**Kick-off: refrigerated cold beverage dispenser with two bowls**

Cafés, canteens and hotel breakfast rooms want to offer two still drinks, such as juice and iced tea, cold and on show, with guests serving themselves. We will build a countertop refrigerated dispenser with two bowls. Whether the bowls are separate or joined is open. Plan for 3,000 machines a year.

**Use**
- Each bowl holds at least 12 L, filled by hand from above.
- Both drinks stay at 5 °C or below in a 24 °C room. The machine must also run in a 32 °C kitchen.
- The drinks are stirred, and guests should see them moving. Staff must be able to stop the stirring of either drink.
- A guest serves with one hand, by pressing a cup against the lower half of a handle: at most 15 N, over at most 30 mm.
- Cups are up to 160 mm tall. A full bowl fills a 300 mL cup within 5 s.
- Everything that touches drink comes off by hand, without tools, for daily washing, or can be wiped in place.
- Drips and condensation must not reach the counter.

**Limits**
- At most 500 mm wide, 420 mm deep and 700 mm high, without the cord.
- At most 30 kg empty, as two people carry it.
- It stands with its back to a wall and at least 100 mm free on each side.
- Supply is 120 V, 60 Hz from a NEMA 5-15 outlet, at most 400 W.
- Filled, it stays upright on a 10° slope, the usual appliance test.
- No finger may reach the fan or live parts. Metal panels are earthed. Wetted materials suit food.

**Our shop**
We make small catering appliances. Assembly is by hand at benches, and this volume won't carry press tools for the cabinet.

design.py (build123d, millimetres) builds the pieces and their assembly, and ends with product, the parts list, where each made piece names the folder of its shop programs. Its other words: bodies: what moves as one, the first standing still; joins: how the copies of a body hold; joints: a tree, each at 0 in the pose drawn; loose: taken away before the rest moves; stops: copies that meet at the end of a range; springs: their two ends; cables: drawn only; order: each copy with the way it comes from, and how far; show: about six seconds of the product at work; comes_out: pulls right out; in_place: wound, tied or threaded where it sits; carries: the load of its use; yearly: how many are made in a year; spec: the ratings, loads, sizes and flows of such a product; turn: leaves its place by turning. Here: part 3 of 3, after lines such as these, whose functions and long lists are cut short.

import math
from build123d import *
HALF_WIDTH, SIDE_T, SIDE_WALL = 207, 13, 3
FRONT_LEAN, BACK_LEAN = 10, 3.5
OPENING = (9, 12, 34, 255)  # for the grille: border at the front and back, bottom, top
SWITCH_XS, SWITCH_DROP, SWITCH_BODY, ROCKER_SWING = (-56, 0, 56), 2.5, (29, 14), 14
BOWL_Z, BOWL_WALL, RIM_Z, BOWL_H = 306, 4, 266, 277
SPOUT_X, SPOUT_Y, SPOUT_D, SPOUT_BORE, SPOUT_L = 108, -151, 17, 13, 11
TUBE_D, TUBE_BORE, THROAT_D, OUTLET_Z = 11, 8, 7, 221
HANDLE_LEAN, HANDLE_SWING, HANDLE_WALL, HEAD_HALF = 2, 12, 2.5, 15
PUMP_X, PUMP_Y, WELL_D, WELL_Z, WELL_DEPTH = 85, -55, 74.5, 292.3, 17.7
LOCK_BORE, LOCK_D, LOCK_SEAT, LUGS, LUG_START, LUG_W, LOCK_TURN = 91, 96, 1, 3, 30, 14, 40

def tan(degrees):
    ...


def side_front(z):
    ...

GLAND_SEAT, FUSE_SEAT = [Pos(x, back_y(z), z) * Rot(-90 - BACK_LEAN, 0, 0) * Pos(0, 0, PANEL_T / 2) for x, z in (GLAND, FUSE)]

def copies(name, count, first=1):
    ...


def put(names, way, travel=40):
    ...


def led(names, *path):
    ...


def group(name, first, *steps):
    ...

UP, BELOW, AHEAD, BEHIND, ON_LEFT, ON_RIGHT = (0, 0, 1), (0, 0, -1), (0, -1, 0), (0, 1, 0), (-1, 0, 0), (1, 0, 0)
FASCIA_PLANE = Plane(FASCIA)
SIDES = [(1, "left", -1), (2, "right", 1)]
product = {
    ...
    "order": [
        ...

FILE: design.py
        *[group(f"{side} drive", [f"Pump motor-{k}", f"Pump shaft-{k}"], put(f"Motor bracket-{k}", UP),
                *[put(copies(name, 2, 2 * k - 1), UP) for name in ("Lock washer", "Motor screw")],
                put(f"Magnet hub-{k}", UP), put(f"Set screw-{k}", BEHIND), put(f"Drive magnet-{k}", UP)) for k, side, _ in SIDES],

        group("deck", "Deck-1", put(copies("Valve insert", 4), BELOW),
              put("@left drive", BELOW, 60), put("@right drive", BELOW, 60), led("Thermostat-1", (0, 0, -15), (0, -55, 0), (0, 0, -80)), put(copies("Hanger screw", 6), BELOW, 100),
              *[put([f"Switch-{k}", f"Rocker-{k}"], FASCIA_PLANE.z_dir) for k in (1, 2, 3)]),
        put("@deck", UP, 260), led(copies("Dome screw", 6), (0, 0, -32), (0, 150, 0)), put(copies("Dome ring", 2), UP, 180),
        *[led(f"Deck screw-{k}", (-s * 18, 0, 0), (0, 0, -35), (0, y, 0)) for k, (s, y) in enumerate(((-1, -120), (-1, 60), (1, -120), (1, 60)), 1)],
        put("Cover plate-1", BELOW), put(copies("Plate screw", 4), BELOW),
        led("Front panel-1", (0, -11, -2), (430, 0, 0)),
        put(copies("Front screw", 2), AHEAD), put(copies("Front screw", 2, 3), (0, -1, -tan(FRONT_LEAN)), 100),
        *[step for k, side, s in SIDES for step in (
            group(f"{side} valve", f"Valve body-{k}", put(f"Handle-{k}", BELOW, 50), put(f"Pivot pin-{k}", (s, 0, 0), 45), put(f"Spring-{k}", UP, 30)),
            put(f"@{side} valve", BELOW, 45), put(copies("Thumb screw", 2, 2 * k - 1), BELOW, 20))],
        # the cabinet is wired, evacuated and charged before its back goes on
        group("back", "Back panel-1", put(["Gland-1", "Fuse holder-1"], Plane(GLAND_SEAT).z_dir), put(["Gland nut-1", "Fuse nut-1"], -Plane(GLAND_SEAT).z_dir)),
        led("@back", (0, 0, -11), (0, 60, 0)), put(copies("Back screw", 2), BEHIND, 60), put("Plug-1", BEHIND),
        put("Filter-1", ON_LEFT),
        *[{**led(f"{side.title()} grille-1", (s * 0.5, 6, 0), (s * 30, 0, 0)),
           "turn": {"at": [s * (HALF_WIDTH + SIDE_WALL), side_front(150) + OPENING[0], 150], "axis": [0, -tan(FRONT_LEAN), 1], "angle": -s * 4}} for _, side, s in SIDES],
        put("Grille screw-1", ON_LEFT), put("Grille screw-2", ON_RIGHT),
        group("bowl", "Bowl-1", put(copies("Lock ring", 2), UP, 300), put(copies("Bowl gasket", 2), BELOW), put(copies("Spout gasket", 2), BELOW)),
        put("@bowl", UP, 180), put(copies("Pinch tube", 2), UP, 380),  # each with its handle pressed
        *[step for k, side, s in SIDES for step in (
            group(f"{side} impeller", f"Impeller magnet-{k}", put(f"Impeller-{k}", UP), put(f"Impeller cap-{k}", BELOW)),  # moulded round the magnet
            group(f"{side} pump head", f"Pump housing-{k}", put(f"Pump ring-{k}", BELOW), put(f"@{side} impeller", BELOW),
                  put(f"Impeller pin-{k}", BELOW), led(f"Pin clip-{k}", (0, -12, 0), (0, 0, 20)), put(f"Tube ring-{k}", UP), put(f"Spray tube-{k}", UP)),
            {**put(f"@{side} pump head", UP, 310), "turn": {"at": [s * PUMP_X, PUMP_Y, WELL_Z], "axis": UP, "angle": -LOCK_TURN}})],
        put("Cover-1", UP), put("Drip tray-1", AHEAD, 130), led("Cup rest-1", (0, 0, 25), (0, -140, 0)),
    ],

    "show": [
        {"move": {f"switch {k}": ROCKER_SWING for k in (1, 2, 3)}, "seconds": 0.6},
        {"move": {"left pump": 1080, "right pump": 1080, "fan": 1080}, "seconds": 1.6, "steady": True},
        *[{"move": {f"{side} handle": angle}, "seconds": 0.7} for _, side, _ in SIDES for angle in (HANDLE_SWING, 0)],
        {"move": {"cover": 60, "tray": 55}, "seconds": 0.8},
        {"move": {"cover": 0, "tray": 0}, "seconds": 0.8},
    ],
    "carries": [{"on": ["Bowl-1"], "newtons": 320}, {"on": ["Cup rest-1"], "newtons": 20}],
    "spec": {
        "size": [440, None, 623], "volts": 120, "watts": 350,
        "loads": [{"in": "Bowl-1", "bar": 0.03}, *[{"in": housing, "bar": 0.1} for housing in copies("Pump housing", 2)]],  # depth of drink; pump head
        "work": [{"drive": f"{side} handle", "by": "hand", "out": f"{side} handle", "travel": HANDLE_SWING} for _, side, _ in SIDES],
        "flows": [{"of": "water", "bar": 0.05, "in": [s * SPOUT_X, SPOUT_Y, BOWL_Z + BOWL_WALL + 1], "out": [s * SPOUT_X, SPOUT_Y, OUTLET_Z + 2],
                   "open": {f"{side} handle": HANDLE_SWING}, "shut": {f"{side} handle": 0}, "bore": 5} for _, side, s in SIDES],
    },
}
